# Four-pole automatic transfer switch, PC class, 200 A

**Who needs it and why**
- Panel builders for clinics, shops and pumping stations with a mains supply and a standby generator.
- The load must move to the healthy supply unattended, and a technician must be able to take over.

**What it does**
- Connects the load to supply I, to supply II or to neither (0).
- Never connects both supplies together, whatever fails.
- Keeps its position without power. It rests for weeks between transfers.
- Feeds itself from whichever supply is alive and starts the generator by a potential-free contact.
- Completes a transfer from I to II within 6 s of the command.
- Can be worked by hand with at most 150 N. The tool for this stays with the switch.
- Shows its position, and takes a padlock with a 5 to 6 mm shackle in 0.

**Ratings**
- 400 V, 50 Hz, 200 A, with a switched neutral.
- IEC 60947-6-1, class PC: 8 kA for three half-cycles. Upstream fuses clear the fault.
- Main circuit impulse withstand 8 kV.

**Fits into**
- Indoor cabinet, which guards the live parts.
- Flat mounting plate with four M8 holes at 400 x 205 mm.
- M8 cable lugs or bars 20 mm wide, at 35 mm pole pitch to line up with the neighbouring breakers.

**Limits**
- 480 x 250 mm on the plate, and 225 mm above it with any hand tool fitted.
- 8 kg, so that one person can lift it in.

**Business**
- 10,000 a year.
- Works cost at most EUR 190.

**Design reasoning**

**What the ratings ask for**

An impulse of 8 kV needs about 8 mm of air. At 35 mm pitch, tabs 20 wide leave 15. The contacts inside may be 25 wide, which leaves 10. The contacts must stay shut at 8 kA, when the current itself tries to part them. The drive must move four poles together, and no fault, electrical or mechanical, may close both supplies.

**Decisions**

1. **Two decks, one above the other.** Eight poles in one row take 280 mm. With a 43 mm mechanism, an 82 mm motor housing and two 8 mm end plates, that is 421. The controller (75) and its plug and cable space (47) bring it to 543, over the limit of 480. Two decks of four, 73 apart, make the switch 281 long. The lower deck is the upper one turned over, so eight poles and two mechanisms share their tools. The 480 limit decides this.

2. **Blades that grip knives, with two breaks a pole.** Butt contacts are blown apart by fault current and need heavy springs. Here two copper blades, 12 x 2.5, straddle a 3 mm knife at each end. Their currents run parallel and pull them together. A hinged blade with one break would need a second joint that always carries the load. Turned by 40 degrees, each blade pair opens two gaps of 9.3. The pair's weakest section, at the pin hole, is 2 x 8.7 x 2.5 = 43.5 mm2, or 4.6 A/mm2 over a short length. Four steel plates at each break split the arc.

3. **Springs throw the contacts.** A direct drive at motor speed would draw out the arc, and could stop half open. So each deck has a toggle with two springs, 125 N each at rest and 284 N at dead centre. The rotors stand still until the toggle is 17 degrees past dead centre. The springs then give 2 x 270 N x 5 mm = 2.7 N m. The 16 blade tips resist with about 16 x 23 N x 0.2 x 28 mm = 2.1 N m. At rest the springs hold with about 2.9 N m, so no brake or power is needed. Polyurethane buffers end each throw.

4. **One shaft works both decks.** Two separate drives would take a second motor, and a lock between the decks would be all that kept both from closing. Instead, two cranks stand 90 degrees apart on one 8 mm hexagonal shaft: I at 0 degrees, 0 at 90, II at 180. Each works a slide with 11.9 mm of travel. While one crank works, the other pin idles in an arc of its own slide and locks that deck open. If the springs fail, the crank itself opens the blades 32 degrees before 0 is reported.

5. **A gear motor, not solenoids.** Charging one deck's springs takes 2 x 205 N x 7 mm = 2.9 J. A solenoid pull of 50 ms would need 57 W before friction, more than a small 30 W supply gives. The 6 s allowed let a 24 V gear motor do it. Its 3 N m, through 50:15 and 24:15 gears at 90%, become 14.4 N m. The shaft needs an estimated 12 N m when well greased.

6. **Hand drive past the motor.** Turned from the shaft, the motor would be geared up 139 x 5.33 = 741 times. Setting the selector to Manual therefore cuts the motor and pushes a dog out of the gear train. At 150 N, 12 N m needs a lever of 80 mm. The handle reaches 108, and takes 120 N when gripped at 100. It is an insulating moulding round a steel square. A key lets it in one way only. In 0 its hasp hooks a staple for the padlock. It stows behind the controller, inside the base's outline.

7. **A folded base.** A flat plate 5 mm thick weighs 436 x 224 x 5 mm x 7.85 g/cm3 = 3.8 kg. A 2 mm hat section weighs 1.7 kg and leaves room below for nuts. With the flat plate the switch would reach about 9 kg. Two stands lift the controller's face close to the level of the switch's front.

**Making 10,000 a year**

- Housings, caps, end plates, feet, rotors and chute cheeks: moulded PA6-GF30 V0, with drafted walls, mostly 2 mm, and ribs of 1.2. Eight like poles repay the tools.
- Motor and controller housings: moulded PC-ABS V0. Windows: clear PC.
- Base, gear plates and arc plates: stamped DC01. Stands and mechanism frame plates: stamped S355.
- Fixed contacts and blades: stamped copper, silver plated. The fixed contact is one piece with its knife bent up, so it has no joint. The knife's lead bevels are milled.
- Contact leaves: stamped 301 spring steel.
- Gears, cranks, toggle discs and hubs: sintered and hardened, which gives teeth and hexagonal bores without cutting.
- Slides and racks: stamped 16MnCr5, welded and case hardened.
- Pillars and pins: cold headed. Shafts: 42CrMo4 bar, sawn, then turned or drilled. Idler spacers: sawn tube.
- Handle: PA6-GF30 V0, moulded round a sintered steel spigot. Its socket: sintered steel. Hasp: stamped C45, hardened.
- Selector, cam and handle holder: moulded acetal. Flags and keys: moulded ABS. Buffers: moulded polyurethane. Springs: coiled wire. Boards: FR4.

**Bought**

Gear motor, six microswitches, bearing, bushes, two 24 V supply modules, plugs and headers, fuse holder, rotary switch, knob, tact switches, ball plunger, dowels and fasteners.

**Assembly**

1. Clinch the nuts into the base.
2. Pin blades and leaves into each rotor, and press the arc plates into their cheeks.
3. Lay chutes, contacts and rotor in one shell. Close it with the other, then fit window and cap.
4. Build each toggle between its frame plates, and shut it in its housing.
5. Stack both mechanisms round the shaft gear, pass the shaft down, and fit latch and cap.
6. Couple the poles column by column. The splines' two wide teeth keep the blades in line.
7. Add motor operator and end plates, and draw all together with six M4 rods.
8. Clamp the switch to the base with four feet. Add stands, controller, looms and handle.

**Check against the brief**

- Size: met. 436 x 224 x 187.5, and 201 high with the handle fitted, within 480 x 250 x 225.
- Mass: estimated at 7 kg, to be weighed.
- Plate, lugs and pitch: met, with holes at 400 x 205, and 20 mm tabs with M8 slots at 35. The load tabs of the two decks must be joined in the cabinet, as no links are included.
- Never both supplies: met for control faults and welded contacts, by the cranks and the locking arcs. Missed for a broken part between shaft and blades, such as a crank pin or a rotor coupling, which could leave poles of one deck closed while the other deck closes. A lock between the decks' last rotors, at the right end plate, must keep either deck from closing until the other's is open. The lock and the couplings have to be sized for the full drive, so that they neither break nor let the poles next to the mechanism twist shut, and the end plate may grow thicker.
- Position kept without power: met by the toggles.
- Supply from either source: provided, with one module for each. To be tested.
- Generator contact: only its two-way socket is in the model. A start relay must be added whose contact closes when it drops out, since a mains failure leaves the controller dead until the generator runs.
- Transfer time: 180 degrees at 34 degrees/s = 5.3 s, to be timed.
- Hand force: about 120 N greased, to be tested. With poor grease the shaft may need 15 N m, which takes the whole 150 N.
- Tool kept with the switch: met by the holder behind the controller.
- Position shown: met with all parts whole. Missed for a broken part between shaft and blades, as the flags follow the shaft. The flags show on or off, and the nose of the handle's socket shows which supply. A fitted handle's skirt hides them, and the handle's direction then shows the position.
- Padlock in 0: met. The padlock hole is 6.5.
- 200 A heating, 8 kA and 8 kV: to be tested.
- Cost: not costed, so EUR 190 isn't shown. The parts have to be priced before release. The shared decks, sintered gears and one-piece contacts serve it.

**Weak spots, all still open**

- The drive depends on grease. At 15 N m the motor runs above its rated 14.4, though below its 20 peak. A grease that stays easy after weeks at rest has to be chosen, and motor and handle tried with it.
- If the springs fail, 0 may be reported with gaps of only 6.3. The cam's lower lobe must be lengthened to report 0 later; how far the motor's coasting allows has to be worked out.
- The flag sits on the shaft, not on the contacts. A welded pole stops the shaft about 20 degrees short of 0, and the flag then still shows a band of red. With a broken crank pin it could show off over closed contacts, so each deck's last rotor must work a flag of its own at the front. How the lower rotor's motion gets there past the upper deck, beside the lock, has to be worked out.
- The controller's plug stands only 4 kV, and must be pulled for the main circuit's impulse test. In service it is wired to the live tabs, so it needs surge protection ahead of it, not yet designed.
- The handle's own switch cuts the motor only near full depth. While the handle goes in, the selector alone protects the hand, and after a stop in mid-stroke nothing does. The switch must open before the handle's square enters the socket, when the skirt is still 12 mm above the cap. With 4.5 mm free under the cap a button cannot sink so far, so the skirt must push the latch aside instead; its shape has to be worked out.
- After a stop in mid-stroke the springs load the dog, so the handle must ease the shaft before the selector moves. A label by the selector must say so.

To the buyer: the model that follows doesn't yet have the lock between the decks, couplings sized for the full drive, the rotors' own flags or the earlier motor cut-off. It can't be released until all four are in and tested, and the other open points above are settled.

design.py (build123d, millimetres) builds the pieces and their assembly, and ends with product, the parts list, where each made piece names the folder of its shop programs. Its other words: bodies: what moves as one, the first standing still; joins: how the copies of a body hold; joints: a tree, each at 0 in the pose drawn; stops: copies that meet at the end of a range; couples: gears, screws, belts and cables; followers: pushed along until they touch; springs: their two ends; order: each copy with the way it comes from, and how far; show: about six seconds of the product at work; stands: false if it is held, hung or bolted down; mounted: what a wall, door or bench holds; limbs: a latch, tab or flap that bends as part of its piece; yearly: how many are made in a year; spec: the ratings, loads, sizes and flows of such a product; drives: what moves each axis; tools: tool points with their payload; harnesses: wires and cables with their ends, holds and runs, cut to length. Part 1 of 5:

FILE: design.py
"""Four-pole motor-driven automatic transfer switch, 200 A, 400 V, drawn in position I (lower deck closed)."""

from math import asin, atan2, copysign, cos, degrees, hypot, pi, radians, sin, sqrt, tan

from build123d import *


# Mouldings and fits
DRAFT, DEEP_DRAFT, CORE_DRAFT = 0.5, 1, 1.5  # degrees
SLOPE, DEEP_SLOPE = tan(radians(DRAFT)), tan(radians(DEEP_DRAFT))
WALL, RIB = 2, 1.2
CORNER_R, ROOT_R, LEAD_IN, PLATE_CORNER, CORE_ROD_R = 0.8, 0.5, 0.5, 2, 0.2
PLAY, SNUG, HEX_PLAY, PLUG_PLAY, GLUE_LINE = 0.1, 0.05, 0.06, 0.3, 0.02
PRESS, BUSH_PRESS, GROUND_PRESS = 0.06, 0.04, 0.01  # interference on the diameter
M3_HOLE, M3_CLOSE_HOLE, M3_WIDE_HOLE, M4_HOLE, SCREW_PILOT = 3.4, 3.2, 3.6, 4.3, 2.4  # the pilot takes a 2.9 tapping screw

# Base. x = 0 where the poles begin, y = 0 under the rotors.
BASE_X, BASE_Y = -60, -9
BASE_L, BASE_W, BASE_TOP_W, BASE_H = 436, 224, 180, 18
BASE_T, BASE_BEND_R, BASE_CORNER = 2, 1.5, 6
BASE_HOLE, BASE_HOLE_PITCH = 9, (400, 205)  # for M8 cabinet bolts
CLINCH = {3: (4.2, 6.3, 1.5), 5: (6.4, 8.7, 2)}  # shank, body and height of the clinch nuts
EARTH_AT = (143, -84)
BOND_AT = (-242, 30)  # where the 24 V side is earthed
TIE_MOUNTS, TIE_MOUNT_W, TIE_MOUNT_H = [(-175, -11), (-94, -75)], 12.5, 4
REAR_TIE, SPACER_TIE_X, CONTROLLER_TIES = (-94, 71), -8, [(-191, 26), (-191, -28)]

# Stands
STAND_W, STAND_TOP, STAND_FLANGE = 75, 108.5, 11
STAND_T, STAND_BEND_R, STAND_CORNER = 2, 2, 4
STAND_WINDOW, STAND_SCREW_PITCH = (40, 63.5, 6), (67, 156)

# Feet
FOOT_XS, FOOT_SCREW_Y = (-132, 144), 64.5
FOOT_W, FOOT_END, FOOT_STEP = 13, 70, 53
FOOT_SEAT, FOOT_H, FOOT_ROOF = 18, 27, 2.5
FOOT_SLOT, FOOT_WINDOW = 5.6, 8
TOE_W, TOE_Y, TOE_SHOULDER = 7, 41, 44
FOOT_RELIEF, FOOT_HEEL = 0.6, 3.5

# Decks. In a deck's own frame the rotor axis is x and the cap lies toward +z; the lower deck is turned over.
PITCH, POLES, HALF_D = 35, 4, 46
SHELL_H, CAP_TOP, SPACER_H = 30.5, 37, 12
STEP_H, STEP_Y = 28, 36  # where the outer shells step down under the tie rods
LOWER_Z = BASE_H + CAP_TOP
MID_Z = LOWER_Z + SHELL_H + SPACER_H / 2
UPPER_Z = 2 * MID_Z - LOWER_Z
TOP_Z = UPPER_Z + CAP_TOP
LIP_T, LIP_H, MECH_LIP_FROM = 1, 1.5, 16.5
POLE_LIP_FROM, POLE_LIP_H, POLE_LIP_END_T = 26.5, 2.5, 0.85
SHIELD_H, SHIELD_FROM = 8, 8  # the mechanism's lip stands so high on the side of the poles
TONGUE_W, TONGUE_H, TONGUE_BACK = 7, 2, 0.3
TONGUE_EAR = 2.5
ROD_Y, ROD_Z, ROD_L = 38.5, 30.1, 285  # three threads stand out of each lock nut, which takes 0.5 N m
ROD_CHANNEL = 4.3  # from a rod to the spacer's first rib

# End plates
END_T, END_SEAMS, SEAM_W, SEAM_DEEP = 8, (-25.5, 36), 1, 0.7
NUT_POCKET, NUT_POCKET_R, NUT_POCKET_DEEP, NUT_BOSS = 10.5, 1.5, 6, 13
END_RIB_Y, END_RIB_PITCH, END_SEAT = 20, 50.5, 3
TOE_LEDGE = 2.5
END_TENON, END_TENON_PLAY, STACK_PLAY = (3, 20, 1.8), 0.15, 1.5  # the right tenon places the switch on the base; the left one's slot allows for the stack's length

# Pole shells and caps
TAB_RIB_X, TAB_RIB_W, TAB_RIB_OUT, TAB_RIB_H = 12.5, 1.6, 2.5, 10
VENT_SLIT, ARC_VENT = (1.5, (18, 25.5)), (7, (4, 11))  # width, heights
BARRIER, BARRIER_NARROW, BARRIER_STEP, BARRIER_TOP = 2.5, 1.5, 17.5, 29  # groove of a phase barrier
BARRIER_CATCH = (5, 1.2, 5.5)  # wide, deep, high
HOOK_W, HOOK_Y, HOOK_TOP = 5, HALF_D - WALL - PLAY - SNUG, CAP_TOP - WALL - PLAY
HOOKS = {-1: (30.5, 2, 0.9, 1, 1.5), 1: (33.3, 1, 0.5, 0.4, 0.8)}  # the rigid and the springy end: catch, thickness, barb, land, tip
WINDOW, WINDOW_SUNK = (26, 34), 0.8
WINDOW_OPENING, WINDOW_FLANGE = (23, 31), (29, 37)
STRIP_Y, STRIP_T, STRIP_MARGIN = (26, 36), 0.25, (0.8, 0.3)
CAP_BEVEL, PEG_SLOT = (0.7, 1.4), (3.4, 2.2)
SHELL_SCREW, SHELL_SCREW_SEAT, SHELL_SCREW_GRIP = (-12.4, 20), 3.5, 10
SCREW_TUBE, SCREW_WELL, SCREW_SPIGOT = 8.5, 6.3, 5.4

# Fixed contacts
TAB_W, TAB_T, TAB_END, TAB_CORNER = 20, 3, 73, 1
TAB_HOLE_Y, TAB_SLOT = 61, (8.5, 12)  # for an M8 cable lug
KNIFE_X, KNIFE_Y, KNIFE_TOP = 6, (20, 35), 17.5
KNIFE_NOSE, KNIFE_RAKE = 15.5, 35  # where its raked edge begins, and its angle
KNIFE_LEAD, KNIFE_BEVEL = 3.5, 14  # width and angle of the bevels that spread the blades
BAR_W, BAR_Y, BAR_HEEL = 25, (27, HALF_D - WALL - SNUG), 3.5
BAR_BEND_R, BAR_RELIEF = 2.5, 2.5

# Rotors
BLADE_L, BLADE_W, BLADE_T, BLADE_CORNER = 56, 12, 2.5, 3
BLADE_HOLE, BLADE_EDGE = 3.3, 0.3
BLADE_WEB = 2
BLADE_ROOM = (12, 26, 0.5)  # in the vent shell's roof, which the blades clear by 0.8 at any angle
ROTOR_CLOSED, ROTOR_TURN = 35, 40  # the blades rub for 13 degrees, leave the knives after 17, and open two gaps of 9
LEAF_L, LEAF_W, LEAF_T, LEAF_H = 44, 10, 0.7, 2
LEAF_FLAT, LEAF_BEND_R, LEAF_PRELOAD = 8, 3, 1.5
JOURNAL, JOURNAL_PLAY, ROTOR_END, ROTOR_FLANGE = 22, 0.25, PITCH / 2 - PLAY, 26
DOG_L, DOG_BORE, HUB_DOG_L = 6, 10, 13
SPLINE_ROOT, SPLINE_TIP, SPLINE_TEETH, SPLINE_TOOTH, SPLINE_MASTER, SPLINE_R = 15.4, 18.6, 6, 3.8, 5.4, 0.6

# Arc chutes
CHUTE_Y, CHUTE_W, CHUTE_PLAY, CHEEK_T = (18, 35.5), 18, 0.3, 2
ARC_ZS, ARC_T, ARC_BACK = (19, 21.5, 24, 26.5), 1, 32
ARC_TAB, ARC_NOTCH, ARC_GAP = (22, 28), (23.5, 27), 0.8  # the notch ends in a vee; the gap is to the blades

# Mechanism housings, about the main shaft in a deck's frame
MECH_W, MECH_TONGUE_W = 43, 16
SHAFT_X = -MECH_W / 2
LEG_X, LEG_W, LEG_END = 11, 4.5, 18  # snap legs of cap and floor
LEG_T, LEG_BARB, LEG_LAND, LEG_CATCH = 1.05, 0.55, 0.5, 20
BEARING_BOSS, BEARING_RIB_H, BEARING_RIB_PITCH = 18, 2.5, 22
SPREADER_Y, GREASE_CUP, IDLER_WINDOW = 20, 16, (30, 9)

# Mechanism cap
BOW_Y, BOW_R, BOW_HOLLOW = 56, 28, 17
WELL_W, WELL_Y, WELL_MOUTH_TOP = 7, (-53, -46.5), 34  # the handle's hasp enters here
STAPLE_AT, STAPLE_D, STAPLE_L = (3.5, -48, 34.8), 2, 10
CAP_EYE, CAP_EYE_ROOM = 8.3, 3
COLLAR_D, COLLAR_BORE, COLLAR_TOP = 41.5, 38.2, 50
COLLAR_MARKS, MARK_DEEP = (8, 3), 0.7  # widths
LATCH_SLOT, SEAL_SLOT = (6.5, (-25, -21)), (2.5, (-40, -38.5))  # width, y
FRONT_POCKET, REAR_POCKET, POCKET_DEEP = (5.5, 5.4, -45), (4.5, 4), 3  # reach, width, y

# Handle latch. It rocks about x under the cap; its arms point to the front.
LATCH_AT, LATCH_D, LATCH_W, LATCH_TURN = (-12, 32.6), 4, 6, 17  # the handle turns it by 16 degrees; its switch opens after 5
LATCH_ARM, LATCH_TIP, LATCH_PRESS = 12.3, 1.6, 6.5  # an arm's length, the rise of its underside, and where it meets the switch
LATCH_BUTTON, LATCH_BUTTON_TOP = (9.4, 11), 40.5
LATCH_BOSS, LATCH_PRELOAD = 5, 0.2  # the handle switch stands so far off the motor case's wall, and is pressed so far at rest

# Handle socket and flags
SOCKET_D, SOCKET_TOP, SOCKET_SQUARE = 18.5, 53, 10.7
SOCKET_NOSE, SOCKET_RECESS = (14.3, 8.6), (12, 4.5)
SOCKET_KEY, SOCKET_RECESS_DEEP, PUNCH_DRAFT = (8.7, 3.4), 3, 8
SOCKET_PIN_Z, SHAFT_TOP = 34, 39
DRUM_D, DRUM_WALL, DRUM_TOP, DRUM_GAP = 34.4, 1.7, 49.5, 0.4
FLAG_Z, FLAG_WINDOW, FLAG_T = (41.5, 48.3), (42, 48.5), 1.5
FLAG_FROM, FLAG_ARC, FLAG_WINDOW_ARC = 190, 89.4, (191, 279)  # degrees

# Emergency handle. It sits on the socket at z = 0 and points along -x, as the socket's nose does.
HANDLE_L, HANDLE_W, HANDLE_H = 108, 12.5, 20  # switching takes about 120 N at its grip
ARM_Y, HANDLE_WALL, HANDLE_CORNER, HANDLE_EDGE = -3, 3, 5, 2  # the arm lies off centre, over the padlock staple
HANDLE_HUB = HANDLE_W - 2 * ARM_Y
SQUARE, SQUARE_R, SQUARE_L, SQUARE_HEAD = SOCKET_SQUARE - 2 * PLAY, 1, 11.5, 13.5
SKIRT_D, SKIRT_BORE, SKIRT_H = 49, 42, 15.5
BALL_Z, BALL_SEAT, BALL_PULL = -8, 2, 0.1  # a sprung ball in the square holds the handle down with about 8 N; its seat lies a little deeper
PLUNGER_DOOR = 4.5
HANDLE_KEY, HASP_SLOT = (8.3, 3), 4.8  # the key's reach and width
HASP_AT, HASP_W, HASP_T, HASP_TURN, HASP_PIN_L = (-60, -3.5, 8), 9.5, 3, 90, 12  # its pin
HASP_L, HASP_TAIL, HASP_EYE, PADLOCK_HOLE = 34.5, 15, 13.5, 6.5  # for a shackle of 5 to 6
HASP_HOOK_R, HASP_TOE = 30, (26.5, 18)  # from the pin: the inside of the hook, and its tip, 6 past the staple
RING_CORD, RING_GAP = 1.5, 1.2  # the friction ring on the pin

# Holder of the handle: a blind socket on the back of the controller, 200 and more from the live tabs
HOLDER_AT, HOLDER_H = (-231, 137), SKIRT_H + LEAD_IN
HOLDER_L, HOLDER_W, HOLDER_T, HOLDER_SCREW_PITCH, HOLDER_SUNK = 36, 26, 2.5, 25, 0.3  # the screws' heads lie so deep
BALL_GROOVE = (3, 1)  # wide, deep

# Toggle mechanism, greased with molybdenum disulphide
SHAFT_AF, HUB_D = 8, 14
FRAME_X, FRAME_T, FRAME_HALF, FRAME_HOLE = 17.2, 2, 43.6, 4
PILLAR_D, BUFFER_PILLAR = 6, (26, -20)
PILLARS = [(side * y, z) for y, z in (BUFFER_PILLAR, (39, 14)) for side in (-1, 1)]
CRANK_R, CRANK_PIN, CRANK_HUB_R, CRANK_END_R = 12.5, 7, 8.5, 4.5
CRANK_LEAD = 45  # its deck's quarter turn lies evenly about the pin's fastest travel
SLIDE_Z, SLIDE_T, SLIDE_Y, SLIDE_EARS = 19, 3, (-32, 29.5), [(-27, 4), (21.5, 27)]
SLIDE_GROUND, SLIDE_PLAY = 2.9, 0.15  # its thickness after grinding
YOKE, YOKE_RAMP = (-11.7, 2.1), 45  # the faces that open and close the deck; the ramp pushes it right home
IDLE_SLOT, YOKE_CORNER, SHAFT_SLOT, PILOT_HOLE, PILOT_AT = 7.3, 3, 9.8, 4, (0, 20)
RACK_X, RACK_T, RACK_BRIDGE, RACK_HEEL = 8.4, 5, (27, 5), 1.5  # the bridge's ends rise to the heel, over the springs
RACK_TENON, RACK_TENON_PITCH = 6, 31
RACK_MODULE, RACK_TEETH, RACK_BACKLASH = 1.5, 3, 0.08
SECTOR_TEETH, SECTOR_ANGLE, SECTOR_SHIFT = 8, 25, 0.3  # the toggle disc carries half of such a pinion
SECTOR_R, RACK_LINE = RACK_MODULE * SECTOR_TEETH / 2, RACK_MODULE * (SECTOR_TEETH / 2 + SECTOR_SHIFT)
TOGGLE_SWING, TOGGLE_R, ANCHOR_Y = 57, 12, 38.5
STROKE = 2 * SECTOR_R * radians(TOGGLE_SWING)
LOST_MOTION = 2 * TOGGLE_SWING - ROTOR_TURN  # the rotors stand still until the toggle is 17 degrees past dead centre
OVERSWING = 8  # the buffers have so many degrees to stop the throw before steel meets steel
OVERTRAVEL = SECTOR_R * radians(OVERSWING)
DISC_X, DISC_D, SPINDLE_D, SPINDLE_L = (13.6, 17), 32, 5, 26
OUTPUT_D, LUG_R, LUG_D = 26, 9.5, 6
STRIKER_R, STRIKER_D, STRIKER_ROOT = 21.5, 8, 14  # the output hub's arm
BUFFER_T, BUFFER_NOSE, BUFFER_SADDLE, BUFFER_H, BUFFER_HEEL = 6, 8.5, 1.5, 11, (23, 33)
OUTPUT_OPENING, OUTPUT_OPENING_R = 31, 10
LUG_ANGLE = 270 - ROTOR_TURN / 2
GUIDE_X, GUIDE_T, GUIDE_W, GUIDE_L, GUIDE_SLOT = 6, 1.5, 10.2, 37.5, 3.9
GUIDE_SHOULDER, GUIDE_HEEL, GUIDE_EYE, GUIDE_HEAD = 4, 2.5, 6, 10
TOGGLE_BOSS, TOGGLE_HEAD_T, TOGGLE_NECK, TOGGLE_SHANK, TOGGLE_RIVET = 6, 1, 3.5, 3, 4.2
TRUNNION_D, SEAT_T, SEAT_SLOT = 7, 1, (1.7, 10.4)
SPRING_D, SPRING_WIRE, SPRING_COILS, SPRING_FREE = 15, 2.2, 5, 31  # 125 N at rest, 284 N at dead centre; the pair gives the rotors 2.7 to 3.9 N m
SPRING_SPAN = hypot(ANCHOR_Y - TOGGLE_R * cos(radians(TOGGLE_SWING)), TOGGLE_R * sin(radians(TOGGLE_SWING)))
SPRING_TILT = degrees(asin(TOGGLE_R * sin(radians(TOGGLE_SWING)) / SPRING_SPAN))
SPRING_L = SPRING_SPAN - GUIDE_SHOULDER - SEAT_T - TOGGLE_BOSS / 2

# Motor case
CASE_X, CASE_FLOOR = (-125, -MECH_W), 2.2
CLIP_XS, CLIP_SEAT = (-98.5, -69.5), (5.5, 9)
FRONT_SCREW_XS, FRONT_SCREW_Z, COUNTERSINK = (-118.3, -49.7), 146.5, 6.3  # for ISO 7046 M3
PANEL_X, TERMINAL_Z, LEDGE_Z, LEGEND_Z = (-114.5, -53.5), (128.5, 137.5), (138.3, 139.5), (140.5, 153)
RECESS, LEGEND_DEEP, LEDGE_OUT = 1.1, 0.5, 1
BLANK_W, BLANK_XS = 3, [*range(-112, -95, 4), -55.5]  # of the unused ways
KNOCK_OUT, KNOCK_OUT_Z, KNOCK_OUT_DEEP = (18, 9), 90, 0.3
SIDE_MARK, SIDE_MARK_Z, SIDE_REBATE = (16, 8), 55, (2.5, 70)  # the rebate's width and top
DIMPLE_D, DIMPLE_Z = 4.5, 119.5
FUSE_X, FUSE_Z, FUSE_D, FUSE_FLANGE, FUSE_SEAT = -62, 99.5, 9, 11, 2.4  # the seat is the wall's thickness there
RAIL_L, RAIL_T, RAIL_REACH, CASE_RIB_H = 12, 1.4, 3, 4
IDLER_OPENING = (33, 9.5)

# Motor lid and selector
LID_HALF, LID_Z = 36, (TOP_Z - 1, TOP_Z + 1)
LID_LEDGE, LID_HOOK_IN, LID_HOOK_W, LID_HOOK_T = 2, 12, 8, 1.4
POCKET_X, POCKET_Y = (-121.5, -112), (-1, 24)
FINGER_W, FINGER_Y, FINGER_R, SELECTOR_TOP = 8.4, (19, 22), 3, 174
SELECTOR_TRAVEL = 16
FINGER_HEEL = 1.5
SELECTOR_X, SELECTOR_Y, SELECTOR_Z = (-123, -80), (-26, 42), (153.8, 155.8)
SELECTOR_POSTS, POST_D, POST_SHOULDER = [(-96, -20), (-96, 20)], 6, 8.5
DETENT_X, DETENT_Y, DETENT_L, DETENT_T = -121.6, -19, 17, 2.4  # its spring arm holds the selector with about 5 N
DETENT_NOSE, DETENT_NOSE_L, DETENT_SLIT, DETENT_RIB = 1.2, 2.8, 1.8, 1.4
SELECTOR_CAM = (15, 11)  # start and end of the rise, before the manual switch on Manual
RAMP_W, RAMP = 2.4, [(0.9, 0), (12.9, 5.1), (19, 4), (20, 0)]  # from the lay shaft on: y, depth

# Drive board and its plug
MOTOR_PLUG_X, MOTOR_WIRE_Z, MOTOR_PLUG_W, MOTOR_PLUG_OUT = -74.7, 132, 34, 14.4
MOTOR_WAYS, MOTOR_PITCH = 10, 2.54
BOARD_T, DRIVE_BOARD_X, DRIVE_BOARD_Z, DRIVE_BOARD_GAP = 1.6, (-122, -46), (105, 152), 6
BOARD_TONGUES, BOARD_TONGUE_W, BOARD_TONGUE_L = (-106, -52), 5, 6
MOTOR_PIN, MOTOR_PIN_HOLE, MOTOR_PIN_UP = 0.7, 1, 2
DRIVE_SOCKETS = {"motor": (-104, 109.5), "fuse": (-95, 109.5), "limits": (-66, 111), "manual": (-64, 148), "handle": (-51.5, 137)}  # on its back

# Gear frame
PLATE_ZS, PLATE_T, PLATE_LEFT, PLATE_Y = (68, 130), 2, -130.3, (-33, 41)
PLATE_TENONS, PLATE_TENON_W = range(-27, 34, 15), 8
STANDOFFS = [(-117, -26), (-80, -27), (-77, 31)]
COARSE, SHAFT_TEETH, LAY_TEETH, GEAR_W = 1.5, 24, 15, 8
FINE, WHEEL_TEETH, MOTOR_TEETH, WHEEL_W, PINION_W = 1, 50, 15, 5.5, 7
BRIDGE_POST, BRIDGE_RIM = 12, 4.5
LAY_BEARING, MOTOR_BEARING = 196, 128  # degrees from the shaft before
LAY_D, LAY_DOME, LAY_PIN_Z, LAY_HUB, LAY_HUB_TOP = 8, 3.9, 103.5, 16, 107.5
WHEEL_Z, WHEEL_HUB, WHEEL_END, WHEEL_GROOVE = 136, 16, 121, (126.85, 127.95)
DOG_Z, DOG_LIFT, DOG_SLOT = 122.7, 4.6, 3.4  # the dog lets go after 3.2
DOG_PIN_D, DOG_PIN_L, DOG_PIN_LEAD, DOG_PIN_HOLE = 3, 16, (0.5, 15), 2.98  # ISO 8734: solid, since the wheel drives it at its free ends
DOG_SPRING_D, DOG_SPRING_WIRE, DOG_SPRING_COILS, DOG_SPRING_FREE = 11, 0.8, 5, 22  # 5 to 9 N
IDLER_D, IDLER_BUSH, LAY_BUSH, WHEEL_BUSH, BUSH_FLANGE_T = 6, 10, 12, 20, 2
IDLER_TUBE = (12, 10)
IDLER_JOURNAL, LAY_JOURNAL, WHEEL_JOURNAL = [d - SNUG for d in (IDLER_D, LAY_D, WHEEL_HUB)]
CAM_D, CAM_RISE, CAM_LOBE, CAM_Z = 20, 1.8, 3, (118, 127.9)
CAM_DWELL = 145  # degrees; both side switches are free within 6 degrees of position 0
CAM_GRIP, CAM_CORE, CAM_WEB = 0.08, (2.6, 4.4, 1), 2
SWITCH_PRESS, LIMIT_THREAD = 1.6, 2  # 0.8 past the operating point and 0.8 short of the end
MANUAL_SWITCH_Y, SWITCH_POST, SWITCH_PILOT = 6, 5, 1.8  # the pilot takes a 2.2 tapping screw

# Controller case, about its own middle
CTL_X, CTL_W, CTL_L, CTL_CORNER = -217.5, 75, 143, 1.5
CTL_RIM, CTL_TOP = 171, 173
CTL_FLANGE, CTL_FLANGE_T = 10, 3.5
CTL_PAD_W, CTL_PAD_T, CTL_SLOT_L = 9, 4.5, 4  # the screws stand in slots, on raised pads
FLANGE_CORE = (57, 9, 1.5)  # long, wide, deep
CTL_SNAPS, CTL_SNAP_PITCH, CTL_SNAP_W, CTL_SNAP_Z = 3, 35, 5, (166, 168)
CTL_BARB, CTL_LIP = 0.6, 1.2
VENT_D, VENT_PITCH, VENT_COUNT, VENT_Z = 3, 6, (21, 4), 125
CTL_PLUG_Y, CTL_PLUG_OUT, CTL_PLUG_Z, CTL_WIRE_UP = -5, 12.8, (-0.5, 11), 3.5
CTL_WAYS, CTL_PITCH = 12, 6.35
CTL_BOSS, CTL_POST_PITCH = 6, (57, 125)
LEDGE_PITCH, LEDGE_REACH, CTL_WEB = 42, 1.8, 1.6

# Controller boards
POWER_TOP, BOARD_GAP, CTL_BOARD = 150, 12, (69, 137)
LOGIC_TOP = POWER_TOP + BOARD_GAP + BOARD_T
HEADER_MOUTH, HEADER_PINS_BACK, HEADER_PIN, HEADER_PIN_HOLE = 2.6, 9.7, 1, 1.4
START_X, START_WAYS = 17, 2  # the generator's start contact
SUPPLY, SUPPLIES_AT = (33.6, 57.5, 23), [(-15, 29.25), (-15, -29.25)]
STACK_BODY, STACK_AT = (5, 20.3), (-12, -18)
WAY_X = CTL_W / 2 - HEADER_MOUTH - HEADER_PINS_BACK
WAY_YS = {way: CTL_PLUG_Y + ((CTL_WAYS + 1) / 2 - way) * CTL_PITCH for way in range(1, CTL_WAYS + 1)}  # the ways count from the rear
START_Y = CTL_L / 2 - HEADER_MOUTH - HEADER_PINS_BACK
CREEPAGE_SLOT = (14, 1.5, (WAY_X, (WAY_YS[9] + WAY_YS[10]) / 2))  # between mains and 24 V

# Controller face
SETTINGS_AT = (-13.5, -50.5)
KNOB_AT, KNOB_SKIRT, KNOB_D, KNOB_H, KNOB_HOLE = (19, -51.5), 16, 10.5, 14, 7.4
MODES, MODE_STEP, FIRST_MODE = 6, 30, 15  # degrees
TICK, TICK_R, TICK_DEEP = (3, 0.8), 10.5, 0.3
KEYS, KEY, KEY_R, KEY_H, KEY_GAP = [(-13.7, -3.5), (13.7, -3.5)], (9, 10), 2, 4.3, 0.35
KEY_FLANGE, KEY_FLANGE_T = 1, 1.4
STEM, STEM_Z = 2.4, (5.5, 7.3)  # the square of a tact switch
LAMP_D, LAMPS = 2, [(side * x, y) for x, y in ((12, 49), (12, 39.5), (12, 30), (4, 24)) for side in (-1, 1)]
FLAP_X, FLAP_Y, FLAP_Z = -5.5, -50.5, 171.2  # its hinge
FLAP_W, FLAP_L, FLAP_T, FLAP_GAP, FLAP_TURN = 15, 28.5, 1.3, 0.25, 99
FLAP_KNUCKLE, FLAP_PIN, FLAP_PIN_L, FLAP_LEDGE = 3, 1.5, 0.9, 1
FLAP_FINGER, FLAP_SLIT = (10, 1.5), 0.9  # one pin stands on a springy finger
FLAP_CORD, FLAP_RING_GAP, FLAP_RING_ROOM = 1, 0.8, 3.8  # the friction ring on the other pin
NAIL_NOTCH, NAIL_DEEP = (10, 8, 1.5), 1

# Fasteners
PAN_HEADS = {2: (4, 1.6), 2.2: (4.2, 1.8), 2.9: (5.5, 2.4), 3: (5.6, 2.4), 4: (8, 3.1), 5: (9.5, 3.7)}  # ISO 7045 and 7049: across, high
HEXAGONS = {3: (5.5, 2, 2.4), 4: (7, 2.8, 3.2), 5: (8, 3.5, 4.7), 8: (13, 5.3, 6.8)}  # ISO 4017 and 4032: across flats, height of head and of nut
WASHERS = {3: (7, 3.2, 0.5), 4: (9, 4.3, 0.8), 5: (10, 5.3, 1), 8: (16, 8.4, 1.6)}  # ISO 7089: outside, bore, thickness
LOCK_WASHERS = {3: (6.2, 3.1, 0.8, 0.4), 5: (9.2, 5.1, 1.2, 0.6)}  # DIN 127: outside, bore, thickness, gap
CONICAL_WASHER, FLAT_HEAD = (18, 8.4, 2), 5.5  # DIN 6796, ISO 7046
LOCK_NUT_COLLAR = [(6.6, 3.2), (5.6, 5)]  # ISO 10511 M4: diameter, height
SPRING_PIN_D, SPRING_PIN_L, SPRING_PIN_WALL, SPRING_PIN_SLOT = 3, 16, 0.6, 0.36  # ISO 8752
BALL_PLUNGER, BALL_D, BALL_OUT, BALL_PLUNGER_SLOT = (4, 9), 2.5, 0.8, (0.6, 0.7)
CIRCLIP_T, CIRCLIP_GROOVE, CIRCLIP_BACK, CIRCLIP_GAP = 1, 15.2, 2.2, 3.3  # DIN 471
CIRCLIP_LUG, CIRCLIP_LUG_W, CIRCLIP_HOLE = 3.7, 3.4, 1.7
STANDOFF_M, STANDOFF_AF, STANDOFF_L, STANDOFF_THREAD = 4, 7, 60, 10
BLADE_PIN_D, BLADE_PIN_L, BLADE_PIN_RIDGES = 3, 16, 3.08  # ISO 8742
BALL_BEARING, BALL_RACE, BALL_FLANGE = (16, 5), 10.6, (18, 1.1)  # F688
CLINCH_SHANK, BOARD_POST_D, SPACER_D = 0.9, 5.5, 6

# Bought units
MOTOR_D, MOTOR_GEARBOX, MOTOR_CAN, MOTOR_END_BOSS = 36, 39.5, 57, (11.5, 2)
MOTOR_BOSS, MOTOR_BOSS_H, MOTOR_PCD, MOTOR_THREAD, MOTOR_TAGS = 22, 2.5, 28, (3, 7), 23.6
MOTOR_SHAFT, MOTOR_FLAT, MOTOR_FLAT_Z = 8, 3, (5, 20)
SWITCH_L, SWITCH_H, SWITCH_T = 19.8, 10.2, 6.4  # subminiature microswitch
SWITCH_HOLE, SWITCH_PITCH, SWITCH_FOOT = 2.35, 9.5, 2.9
PLUNGER_X, PLUNGER_D, PLUNGER_FREE, PLUNGER_L, PLUNGER_TRAVEL = -2.5, 2, 11.7, 7.5, 2.4
TAG_XS, TAG, TAG_EYE, TAG_EYE_Y = (-8, 0.8, 8), (0.5, 6.4, 3.2), 1.6, -7.1
FUSE_CAP, FUSE_FLANGE_T, FUSE_SLOT = (9.5, 6), 1.5, (7, 1, 1)
FUSE_THREAD, FUSE_BODY, FUSE_NUT, FUSE_TAGS, FUSE_TAG_L = 8, (8, 22), (12, 2.5), 5, 4
MODE_BODY, MODE_BUSH, MODE_ROTOR = (11, 11, 6.5), (7, 9.4), (9, (2, 5))
MODE_SHAFT, MODE_FLAT, MODE_FLAT_Z = 6, 1.5, (11, 20)
KNOB_GAP, KNOB_RIM, KNOB_CONE, KNOB_FLUTES, KNOB_FLUTE, KNOB_DISH = 0.5, 1, 3.5, 12, 1.5, 6.5
TACT_BODY, TACT_STEM, TACT_FOOT, TACT_TRAVEL = (6, 6, 3.5), 3.5, 2, 0.3
LIGHT_PIPE_D, LIGHT_PIPE_L = 2.08, 8  # over its press ribs
TIE_BRIDGE, TIE_SLOT = (8, 4), 4

# Plugs and headers. The operator's are measured from the wires' level and the inside of the wall, the controller's from the board and the header's mouth.
MOTOR_PLUG_Z, MOTOR_FLANGE_Z, MOTOR_FLANGE_OUT = (-3, 2.5), (-1, 5), 10
MOTOR_ENTRY, MOTOR_CLAMP_SCREW, MOTOR_PROBE = (1.9, 2.8), (1.7, -5.4, 3.8), (1.2, -8.2)  # a screw's size, place and top
LOCK_SCREW_D, LOCK_SCREW_PITCH = 2.4, 30.6
MOTOR_NOSE_Z, MOTOR_NOSE_L = (-2, 4), 5
CTL_PLUG_STEP, CTL_PLUG_BEVEL = 4.5, (1.2, 4.5)
CTL_ENTRY, CTL_CLAMP_SCREW, CTL_PROBE = 4, (3.8, 7, 9), (2.4, (9.7, 10.9))
HEADER_DEEP, HEADER_H, HEADER_WALL, CTL_NOSE_L = 12, 8.5, 1, 8
CLAMP_WALL, CLAMP_BACK, PIN_TAIL, PLUG_GRIP = 0.3, 1, 1.5, 0.02

CUT, UPRIGHT = Mode.SUBTRACT, (Align.CENTER, Align.CENTER, Align.MIN)
OVER, ALONG_X, ALONG_Y, FACING = Rot(180, 0, 0), Rot(0, 90, 0), Rot(-90, 0, 0), Rot(90, 0, 0)  # turn z into -z, +x, +y and -y


# Sketch helpers

def both(half):
    return (-half, half)


def about(middle, size):
    return (middle - size / 2, middle + size / 2)


def wider(span, margin):
    return (min(span) - margin, max(span) + margin)


def polar(radius, angle, centre=(0, 0)):
    return (centre[0] + radius * cos(radians(angle)), centre[1] + radius * sin(radians(angle)))


def square_to(axis, at=0):
    """The sketch plane across an axis; its coordinates are (y, z), (x, z) or (x, y)."""
    return {"x": Plane.YZ.offset(at), "y": Plane.XZ.offset(-at), "z": Plane.XY.offset(at)}[axis]


def patch(u, v, mode=Mode.ADD):
    """Draws a rectangle over two spans."""
    with Locations((sum(u) / 2, sum(v) / 2)):
        Rectangle(abs(u[1] - u[0]), abs(v[1] - v[0]), mode=mode)


def corners(sketch):
    """The corners that point out of a sketch; in a pocket, they are the inside corners of the piece."""
    found = []
    for face in sketch.faces():
        edges = face.outer_wire().order_edges()
        found += [edge @ 0 for before, edge in zip([edges[-1], *edges], edges)
                  if (before % 1).get_angle(edge % 0) > 1 and face.is_inside(edge @ 0 + (edge % 0 - before % 1).normalized() * SNUG)]
    return [vertex for vertex in sketch.vertices() if Vector(vertex) in found]


def outline(*points):
    with BuildSketch(mode=Mode.PRIVATE) as polygon:
        Polygon(*points, align=None)
    return polygon.face()


def rounded(width, height, radius, at=(0, 0)):
    with BuildSketch(mode=Mode.PRIVATE) as rectangle, Locations(at):
        RectangleRounded(width, height, radius)
    return rectangle.face()


def hexagon(across_flats, turn=0, radius=0):
    with BuildSketch(mode=Mode.PRIVATE) as polygon:
        RegularPolygon(across_flats / 2, 6, major_radius=False, rotation=turn)
        if radius:
            fillet(polygon.vertices(), radius)
    return polygon.face()


def sector(radius, start, end):
    with BuildSketch(mode=Mode.PRIVATE) as wedge:
        with BuildLine():
            arc = CenterArc((0, 0), radius, start, end - start)
            Polyline(arc @ 1, (0, 0), arc @ 0)
        make_face()
    return wedge.face()


def lobe(hub_r, end_r, reach):
    """Two circles, the smaller one out along x, and their tangents."""
    flank = 90 - degrees(asin((hub_r - end_r) / reach))
    with BuildSketch(mode=Mode.PRIVATE) as shape:
        with BuildLine():
            hub = CenterArc((0, 0), hub_r, flank, 360 - 2 * flank)
            end = CenterArc((reach, 0), end_r, -flank, 2 * flank)
            Line(hub @ 1, end @ 0)
            Line(end @ 1, hub @ 0)
        make_face()
    return shape.face()


def bent_section(points, thickness, radius):
    """The section of a bent sheet, from its middle line and inner bend radius."""
    with BuildSketch(mode=Mode.PRIVATE) as section:
        with BuildLine():
            FilletPolyline(*points, radius=radius + thickness / 2)
        trace(line_width=thickness)
    return section.sketch


def gear_outline(module, teeth, angle=20, shift=0):
    """Involute teeth with a backlash of 0.08 module; one tooth points along x. A shift leaves the tips where they are."""
    pitch = module * teeth / 2
    base, root, tip = pitch * cos(radians(angle)), pitch - (1.25 - shift) * module, pitch + module

    def half_angle(r):
        roll, pitch_roll = sqrt(max((r / base) ** 2 - 1, 0)), tan(radians(angle))
        return degrees((pi / 2 - 0.04 + 2 * shift * pitch_roll) / teeth + pitch_roll - radians(angle) - roll + atan2(roll, 1))

    foot = max(base, root)
    radii = [foot + (tip - foot) * f for f in (0, 0.12, 0.35, 0.65, 1)]
    edges = []
    for k in range(teeth):
        a = 360 * k / teeth
        for side in (-1, 1):
            edges.append(Edge.make_spline([Vector(polar(r, a + side * half_angle(r))) for r in radii]))
            if root < base:
                edges.append(Edge.make_line(polar(root, a + side * half_angle(foot)), polar(foot, a + side * half_angle(foot))))
        edges.append(Edge.make_three_point_arc(*[polar(tip, a + side * half_angle(tip)) for side in (-1, 0, 1)]))
        edges.append(Edge.make_three_point_arc(*[polar(root, a + b) for b in (half_angle(foot), 180 / teeth, 360 / teeth - half_angle(foot))]))
    return Face(Wire.combine(edges)[0])


def meshed(phase, teeth, mate_teeth, bearing):
    """How far a gear is turned when it meshes, at that bearing, with one that is turned by phase."""
    return (bearing + 180 + (180 + (bearing - phase) * teeth) / mate_teeth) % (360 / mate_teeth)


# Features. Each runs along an axis over a span; with a taper it narrows from the start of the span, and a radius rounds its far end.

def pad(sketch, axis, span, mode=Mode.ADD, taper=0, radius=0):
    """An extruded sketch."""
    length, solids = span[1] - span[0], []
    for face in sketch.faces():
        with BuildPart(mode=Mode.PRIVATE) as feature:
            extrude(face, abs(length), dir=(0, 0, 1))
            if taper:
                draft(feature.faces().filter_by(Plane.XY, reverse=True), Plane.XY, taper)
            if radius:
                fillet(feature.edges().group_by(Axis.Z)[-1], radius)
            if (length < 0) != (axis == "y"):
                mirror(about=Plane.XY, mode=Mode.REPLACE)
        solids.append(square_to(axis, span[0]) * feature.part)
    add(solids, mode=mode)


def pocket(sketch, axis, span, radius=ROOT_R, taper=DRAFT):
    """A moulded pocket: drafted, and rounded at its floor."""
    pad(sketch, axis, span, CUT, taper, radius)


def block(x, y, z, mode=Mode.ADD, pull=None, taper=DRAFT):
    """An extruded rectangle over three spans; it is drafted if a pull is named, and a negative taper widens it."""
    spans = {"x": x, "y": y, "z": z}
    span = spans.pop(pull or "z")
    flare = abs(span[1] - span[0]) * tan(radians(max(-taper, 0)))
    with BuildSketch(mode=Mode.PRIVATE) as section:
        patch(*[wider(side, flare) for side in spans.values()])
    pad(section.sketch, pull or "z", span[::-1] if flare else span, mode, abs(taper) if pull else 0)


def hollow(x, y, z, pull, radius=CORNER_R, taper=DRAFT):
    """A rectangular pocket with all its inside corners rounded."""
    with BuildPart(mode=Mode.PRIVATE) as core:
        block(x, y, z, pull=pull, taper=taper)
        mouth = square_to(pull, {"x": x, "y": y, "z": z}[pull][0])
        fillet([edge for edge in core.edges() if not mouth.contains(edge.center())], radius)
    add(core.part, mode=CUT)


def turned(profile, axis, at=(0, 0), mode=Mode.ADD):
    """A revolved half section, given as (diameter, place along the axis)."""
    with BuildPart(mode=Mode.PRIVATE) as feature:
        with BuildSketch(Plane.XZ):
            Polygon((0, profile[0][1]), *[(d / 2, place) for d, place in profile], (0, profile[-1][1]), align=None)
        revolve(axis=Axis.Z)
    add(Plane(square_to(axis).from_local_coords(at), z_dir=[int(name == axis) for name in "xyz"]) * feature.part, mode=mode)


def barrel(d, axis, span, at=(0, 0), mode=Mode.ADD, taper=0):
    """A round boss or hole."""
    turned([(d, span[0]), (d - 2 * abs(span[1] - span[0]) * tan(radians(taper)), span[1])], axis, at, mode)


def steps(start, *lands):
    """The half section of a stepped piece that begins at start and has lands of (diameter, end)."""
    starts = [start, *[end for _, end in lands]]
    return [(d, place) for (d, end), begin in zip(lands, starts) for place in (begin, end)]


# Places worked out from the sizes

KNIFE_EDGE = TAB_T - 2 * KNIFE_LEAD * tan(radians(KNIFE_BEVEL))
BLADE_PIN_END = KNIFE_X - BLADE_PIN_L / 2
IDLER_AT = (SHAFT_X - COARSE * SHAFT_TEETH, 0)
LAY_AT = polar(COARSE * (SHAFT_TEETH + LAY_TEETH) / 2, LAY_BEARING, IDLER_AT)
MOTOR_AT = polar(FINE * (WHEEL_TEETH + MOTOR_TEETH) / 2, MOTOR_BEARING, LAY_AT)
IDLER_PHASE = meshed(0, SHAFT_TEETH, SHAFT_TEETH, 180)
LAY_PHASE = meshed(IDLER_PHASE, SHAFT_TEETH, LAY_TEETH, LAY_BEARING)
MOTOR_PHASE = meshed(LAY_PHASE, WHEEL_TEETH, MOTOR_TEETH, MOTOR_BEARING)
MOTOR_SCREWS = [polar(MOTOR_PCD / 2, 45 + 90 * k, MOTOR_AT) for k in range(4)]
BRIDGE_Z = PLATE_ZS[1] + PLATE_T + BRIDGE_POST
BUSH_FACES = (PLATE_ZS[0] + PLATE_T + BUSH_FLANGE_T, PLATE_ZS[1] - BUSH_FLANGE_T)
DOG_SPRING_L = MID_Z - GEAR_W / 2 - BUSH_FACES[0]
SHAFT_Z = (BASE_H + WALL + LEAD_IN, UPPER_Z + SHAFT_TOP)
CRANK_Z = (SLIDE_Z + SLIDE_GROUND + PLAY, SHELL_H - WALL - PLAY)
CRANK_PIN_Z, CRANK_HUB_Z = (SLIDE_Z + 2 * PLAY, CRANK_Z[0]), (CRANK_Z[1], SHELL_H - PLAY)
CRANK_PIN_AT = polar(CRANK_R, CRANK_LEAD)
FORK_X = about(GUIDE_X, GUIDE_T + 2 * SLIDE_PLAY)
TOGGLE_PIN_START = FORK_X[0] - TOGGLE_HEAD_T
TOGGLE_PIN_STEPS = [(TOGGLE_BOSS, FORK_X[0]), (TOGGLE_NECK, FORK_X[1]), (TOGGLE_SHANK, DISC_X[1] - (TOGGLE_RIVET - TOGGLE_SHANK) / 2)]
TRUNNION_END = FRAME_X + FRAME_T - PLAY
TRUNNION_STEPS = [(FRAME_HOLE - PLAY, PLAY - FRAME_X), (TRUNNION_D, GUIDE_X - GUIDE_T / 2), (GUIDE_EYE - PLAY, FRAME_X - PLAY), (FRAME_HOLE - PLAY, TRUNNION_END)]
IDLER_SPACERS = [(BUSH_FACES[0] + PLAY, MID_Z - GEAR_W), (MID_Z + GEAR_W, CAM_Z[0])]
IDLER_Z, IDLER_SHOULDERS = wider(BUSH_FACES, IDLER_D), wider(BUSH_FACES, -PLAY)
LAY_Z = (BUSH_FACES[0] - LAY_D, SELECTOR_Z[0])
CAM_STEP = PLATE_ZS[1] - SWITCH_T
LIMIT_X, LIMIT_Y = IDLER_AT[0] + PLUNGER_X, CAM_D / 2 + CAM_RISE - SWITCH_PRESS + PLUNGER_FREE
LIMIT_SCREWS = [(x, y) for y in both(LIMIT_Y) for x in about(LIMIT_X, SWITCH_PITCH)]
MANUAL_SWITCH_X = SELECTOR_X[1] + CAM_RISE - SWITCH_PRESS + PLUNGER_FREE
MANUAL_SWITCH_Z = (sum(SELECTOR_Z) - SWITCH_T) / 2
MANUAL_SCREWS = [(MANUAL_SWITCH_X, y) for y in about(MANUAL_SWITCH_Y, SWITCH_PITCH)]
LATCH_SWITCH_X, LATCH_SWITCH_Y = CASE_X[1] - CASE_FLOOR - LATCH_BOSS - SWITCH_T, LATCH_AT[0] - LATCH_PRESS - PLUNGER_X
LATCH_SWITCH_Z = UPPER_Z + LATCH_AT[1] + LATCH_PRELOAD - PLUNGER_FREE
LATCH_ARMS = (STAPLE_AT[0], LATCH_SWITCH_X + SWITCH_T / 2 - SHAFT_X)
LATCH_SCREWS = [(y, LATCH_SWITCH_Z) for y in about(LATCH_SWITCH_Y, SWITCH_PITCH)]
FLAP_RING_Y = (FLAP_L / 2 + FLAP_GAP - FLAP_RING_GAP, FLAP_L / 2 + FLAP_GAP)
RODS = [(y, z) for y in both(ROD_Y) for z in (LOWER_Z - ROD_Z, MID_Z, UPPER_Z + ROD_Z)]
STAND_SCREWS = [(CTL_X + x, BASE_Y + y) for y in both(STAND_SCREW_PITCH[1] / 2) for x in both(STAND_SCREW_PITCH[0] / 2)]
FOOT_SCREWS = [(x, y) for y in both(FOOT_SCREW_Y) for x in FOOT_XS]
TENON_SLOTS = [(wider((x, x + way * END_TENON[0]), play), both(END_TENON[1] / 2 + END_TENON_PLAY)) for x, way, play in ((CASE_X[0], -1, STACK_PLAY), (POLES * PITCH, 1, END_TENON_PLAY))]
SPARE_NUTS = [(FOOT_XS[1] - PITCH, y) for y in both(FOOT_SCREW_Y)]  # for the feet of the three-pole switch
BASE_NUTS = [*FOOT_SCREWS, *SPARE_NUTS, EARTH_AT, BOND_AT]
CTL_POSTS = [(x, y) for x in both(CTL_POST_PITCH[0] / 2) for y in both(CTL_POST_PITCH[1] / 2)]
# Drafted walls: the back of the controller, and the outside and the inside of the motor case's front.
BACK = Pos(0, BASE_Y + CTL_L / 2, CTL_RIM) * Rot(-DEEP_DRAFT, 0, 0) * Pos(0, 0, -CTL_RIM)
FRONT = Pos(CASE_X[0], -HALF_D) * Rot(0, 0, DRAFT) * Pos(-CASE_X[0], 0)
INSIDE = Pos(CASE_X[0], WALL - HALF_D) * Rot(0, 0, DEEP_DRAFT) * Pos(-CASE_X[0], 0)
FRONT_SCREWS = [INSIDE * Pos(x, -WALL - (x - CASE_X[0]) * (DEEP_SLOPE - SLOPE), FRONT_SCREW_Z) * FACING for x in FRONT_SCREW_XS]
HOLDER = BACK * Pos(HOLDER_AT[0], 0, HOLDER_AT[1]) * ALONG_Y * Rot(0, 0, -90)
HOLDER_SCREWS = [HOLDER * Pos(0, y) for y in both(HOLDER_SCREW_PITCH / 2)]
HOLDER_NUTS = [at * OVER * Pos(0, 0, WALL) for at in HOLDER_SCREWS]
HANDLE_HOLES = [(HASP_AT[0], SPRING_PIN_D), (HASP_AT[0] + HASP_TAIL, PADLOCK_HOLE)]
BALL_FACE, BALL_SEAT_Z = SQUARE / 2 - PLAY, SOCKET_TOP + BALL_Z - BALL_PULL


# Base

def make_base():
    top, side, low = BASE_H - BASE_T / 2, (BASE_TOP_W - BASE_T) / 2, BASE_T / 2
    hat = [(-BASE_W / 2, low), (-side, low), (-side, top), (side, top), (side, low), (BASE_W / 2, low)]
    with BuildPart() as base:
        with BuildSketch(Plane.YZ.offset(BASE_X)), Locations((BASE_Y, 0)):
            add(bent_section(hat, BASE_T, BASE_BEND_R))
        extrude(amount=BASE_L / 2, both=True)
        with BuildSketch():
            with Locations((BASE_X, BASE_Y)):
                RectangleRounded(BASE_L, BASE_W, BASE_CORNER)
                with GridLocations(*BASE_HOLE_PITCH, 2, 2):
                    Circle(BASE_HOLE / 2, mode=CUT)
        extrude(amount=BASE_H, mode=Mode.INTERSECT)
        with Locations(*STAND_SCREWS):
            Hole(CLINCH[3][0] / 2)
        with Locations(*BASE_NUTS):
            Hole(CLINCH[5][0] / 2)
        for slot in TENON_SLOTS:
            block(*slot, (BASE_H - BASE_T, BASE_H), CUT)
    return base.part

def make_stand():
    """A channel on its side: the web's face lies on y = 0 and both flanges point to -y."""
    height, half = STAND_TOP - BASE_H, STAND_T / 2
    channel = [(-STAND_FLANGE, half), (half, half), (half, height - half), (-STAND_FLANGE, height - half)]
    with BuildPart() as stand:
        with BuildSketch(Plane.YZ):
            add(bent_section(channel, STAND_T, STAND_BEND_R))
        extrude(amount=STAND_W / 2, both=True)
        with BuildSketch():
            RectangleRounded(STAND_W, 2 * STAND_FLANGE, STAND_CORNER)
        extrude(amount=height, mode=Mode.INTERSECT)
        with BuildSketch(Plane.XZ), Locations((0, height / 2)):
            RectangleRounded(*STAND_WINDOW)
        extrude(amount=-STAND_T, mode=CUT)
        with Locations((0, (CTL_L - STAND_SCREW_PITCH[1]) / 2)), GridLocations(STAND_SCREW_PITCH[0], 0, 2, 1):
            with Locations((0, 0, STAND_T)):
                CounterSinkHole(M3_HOLE / 2, COUNTERSINK / 2, STAND_T, 90)
            barrel(CLINCH[3][0], "z", (height - STAND_T, height), mode=CUT)
    return stand.part


def foot_cores():
    """The hollows under a foot's toe, seat and riser; the last opens as a window."""
    back = -HALF_D - PLAY
    with BuildSketch(mode=Mode.PRIVATE) as seat_core:  # its two ribs carry the screw's washer
        patch(both(FOOT_W / 2 - WALL), (WALL - FOOT_END, back - WALL))
        with Locations((0, -FOOT_SCREW_Y)), GridLocations(FOOT_W, 0, 2, 1):
            Rectangle(FOOT_W - FOOT_SLOT - LEAD_IN, RIB, mode=CUT)
        fillet(corners(seat_core), CORNER_R)
    pocket(seat_core.sketch, "z", (0, FOOT_SEAT - FOOT_ROOF))
    hollow(both(TOE_W / 2 - WALL), (back, WALL - TOE_Y), (FOOT_SEAT, FOOT_H - WALL), "z", ROOT_R)
    hollow(both(FOOT_WINDOW / 2), (-FOOT_STEP - WALL, back - WALL - 2 * PLAY), (FOOT_SEAT / 2, FOOT_H - WALL), "z")


def make_foot():
    """A clamp that stands on its heel, so that its toe bears down in the notch of an end plate; y = 0 is the middle of the switch."""
    back, tip = -HALF_D - PLAY, -TOE_Y - ROOT_R
    with BuildSketch() as plan:
        patch(both(FOOT_W / 2), (-FOOT_END, back))
        patch(both(TOE_W / 2 + FOOT_SEAT * SLOPE), (back, tip))
        fillet(plan.vertices().group_by(Axis.Y)[0], RIB)
        fillet(plan.vertices().filter_by_position(Axis.X, *both(TOE_W / 2 + ROOT_R)), ROOT_R)
    with BuildSketch() as slot:
        patch(both(FOOT_SLOT / 2), (-FOOT_SCREW_Y - FOOT_SLOT / 2, WALL - FOOT_STEP))
        fillet(slot.vertices().group_by(Axis.Y)[0], WALL)
    with BuildPart() as foot:
        pad(plan.sketch, "z", (FOOT_RELIEF, FOOT_H), taper=DRAFT)
        pad(rounded(FOOT_W, FOOT_HEEL, RIB, (0, FOOT_HEEL / 2 - FOOT_END)), "z", (FOOT_RELIEF, 0))
        block(both(FOOT_W / 2), (back, -TOE_Y), (0, FOOT_SEAT), CUT, "z", -DRAFT)
        hollow(both(FOOT_W), (-FOOT_END - WALL, -FOOT_STEP), (FOOT_H, FOOT_SEAT), "z")
        block(both(FOOT_W / 2 - ROOT_R), (back - WALL, -TOE_SHOULDER), (FOOT_H - RIB, FOOT_H), pull="z")
        foot_cores()
        pad(slot.sketch, "z", (FOOT_SEAT - FOOT_ROOF - ROOT_R, FOOT_SEAT), CUT)
    return foot.part


def make_right_end_plate():
    """A ribbed tray whose open side lies on x = 0."""
    notch = (BASE_H + FOOT_SEAT, BASE_H + FOOT_H + 3 * PLAY)
    with BuildSketch() as cells:
        patch(both(HALF_D - WALL), (BASE_H + WALL, TOP_Z - WALL))
        with Locations((0, MID_Z)):
            with GridLocations(2 * END_RIB_Y, 0, 2, 1):
                Rectangle(RIB, TOP_Z - BASE_H, mode=CUT)
            with GridLocations(0, END_RIB_PITCH, 1, 3):
                Rectangle(2 * HALF_D, RIB, mode=CUT)
        for y, z in RODS:
            with Locations((y, z)):
                RectangleRounded(NUT_BOSS, NUT_BOSS, NUT_POCKET_R + RIB, mode=CUT)
                patch((0, copysign(NUT_BOSS, y)), both(NUT_BOSS / 2), CUT)
                if z != MID_Z:
                    patch(both(NUT_BOSS / 2), (0, copysign(NUT_BOSS, z - MID_Z)), CUT)
        for y in both(HALF_D):
            patch(about(y, 2 * (HALF_D - TOE_Y + RIB)), (notch[0] - TOE_LEDGE, notch[1] + RIB), CUT)
        fillet(corners(cells), CORNER_R)
    with BuildPart() as plate:
        block((0, END_T), both(HALF_D), (BASE_H, TOP_Z), pull="x")
        pocket(cells.sketch, "x", (0, END_T - WALL))
        block((0, END_TENON[0]), both(END_TENON[1] / 2), (BASE_H - END_TENON[2], BASE_H + RIB), pull="x")
        for y in both(HALF_D):
            pad(rounded(2 * (HALF_D - TOE_Y + PLAY), notch[1] - notch[0] + PLAY, ROOT_R, (y, sum(notch) / 2)), "x", (END_T, 0), CUT, DRAFT)
        with Locations(*[(0, y, z) for y, z in RODS]):
            pocket(rounded(NUT_POCKET, NUT_POCKET, NUT_POCKET_R), "x", (END_T, END_T - NUT_POCKET_DEEP))
            barrel(M4_HOLE, "x", (0, END_T), mode=CUT)
        for z in PLATE_ZS:
            block((0, END_SEAT), both(END_RIB_Y + WALL), (z, z + PLATE_T + PLAY), CUT)  # seats of the gear plates
        for y in END_SEAMS:
            block((0, END_T), about(y, SEAM_W), about(TOP_Z, 2 * SEAM_DEEP), CUT, "x", -DRAFT)
    return plate.part


def make_left_end_plate():
    right = make_right_end_plate()
    with BuildPart() as plate:
        add(right)
        mirror(about=Plane.YZ, mode=Mode.REPLACE)
    return plate.part


# Poles

def shell_body(width, stepped):
    """Half a housing, parted on z = 0. The outer halves step down at their ends, under the caps and tie rods."""
    block(both(width / 2), both(HALF_D), (0, SHELL_H), pull="z")
    if stepped:
        with PolarLocations(0, 2):
            hollow(both(width), (STEP_Y - SHELL_H * SLOPE, HALF_D + WALL), (SHELL_H, STEP_H), "z", ROOT_R)


def shell_tongues(width):
    """Tongues with two ears, which key an inner shell to the spacer."""
    ear = HALF_D - WALL - PLAY
    with BuildSketch(mode=Mode.PRIVATE) as tongue:
        patch(both(width / 2), (ear - RIB, HALF_D - TONGUE_BACK))
        patch(both(width / 2 + TONGUE_EAR), (ear - RIB, ear))
        patch(both(width / 2 - RIB), (ear - RIB, HALF_D - TONGUE_BACK - RIB), CUT)
    with PolarLocations(0, 2):
        pad(tongue.sketch, "z", (SHELL_H, SHELL_H + TONGUE_H))


def pole_lips(play=0):
    """They follow the seam past the contacts' shoulders into the end walls, for a creepage of 12.5 mm between phases."""
    side, end = PITCH / 2 - WALL, HALF_D - WALL
    x, y = side - BARRIER + CHUTE_PLAY, end - BARRIER
    with BuildSketch(mode=Mode.PRIVATE) as lips:
        patch((side - play, side + LIP_T + play), (POLE_LIP_FROM - play, y))
        patch((x - play, side + LIP_T + play), (y - WALL if play else y, y + LIP_T + play))  # the rebate takes the chamber's round corner with it
        patch((x - play, x + POLE_LIP_END_T + play / 2), (y, end + LIP_T + play))
        mirror(about=Plane.XZ)
        mirror(about=Plane.YZ)
    return lips.sketch


def screw_places():
    return Locations(*[(SHELL_SCREW[0], y) for y in both(SHELL_SCREW[1])])
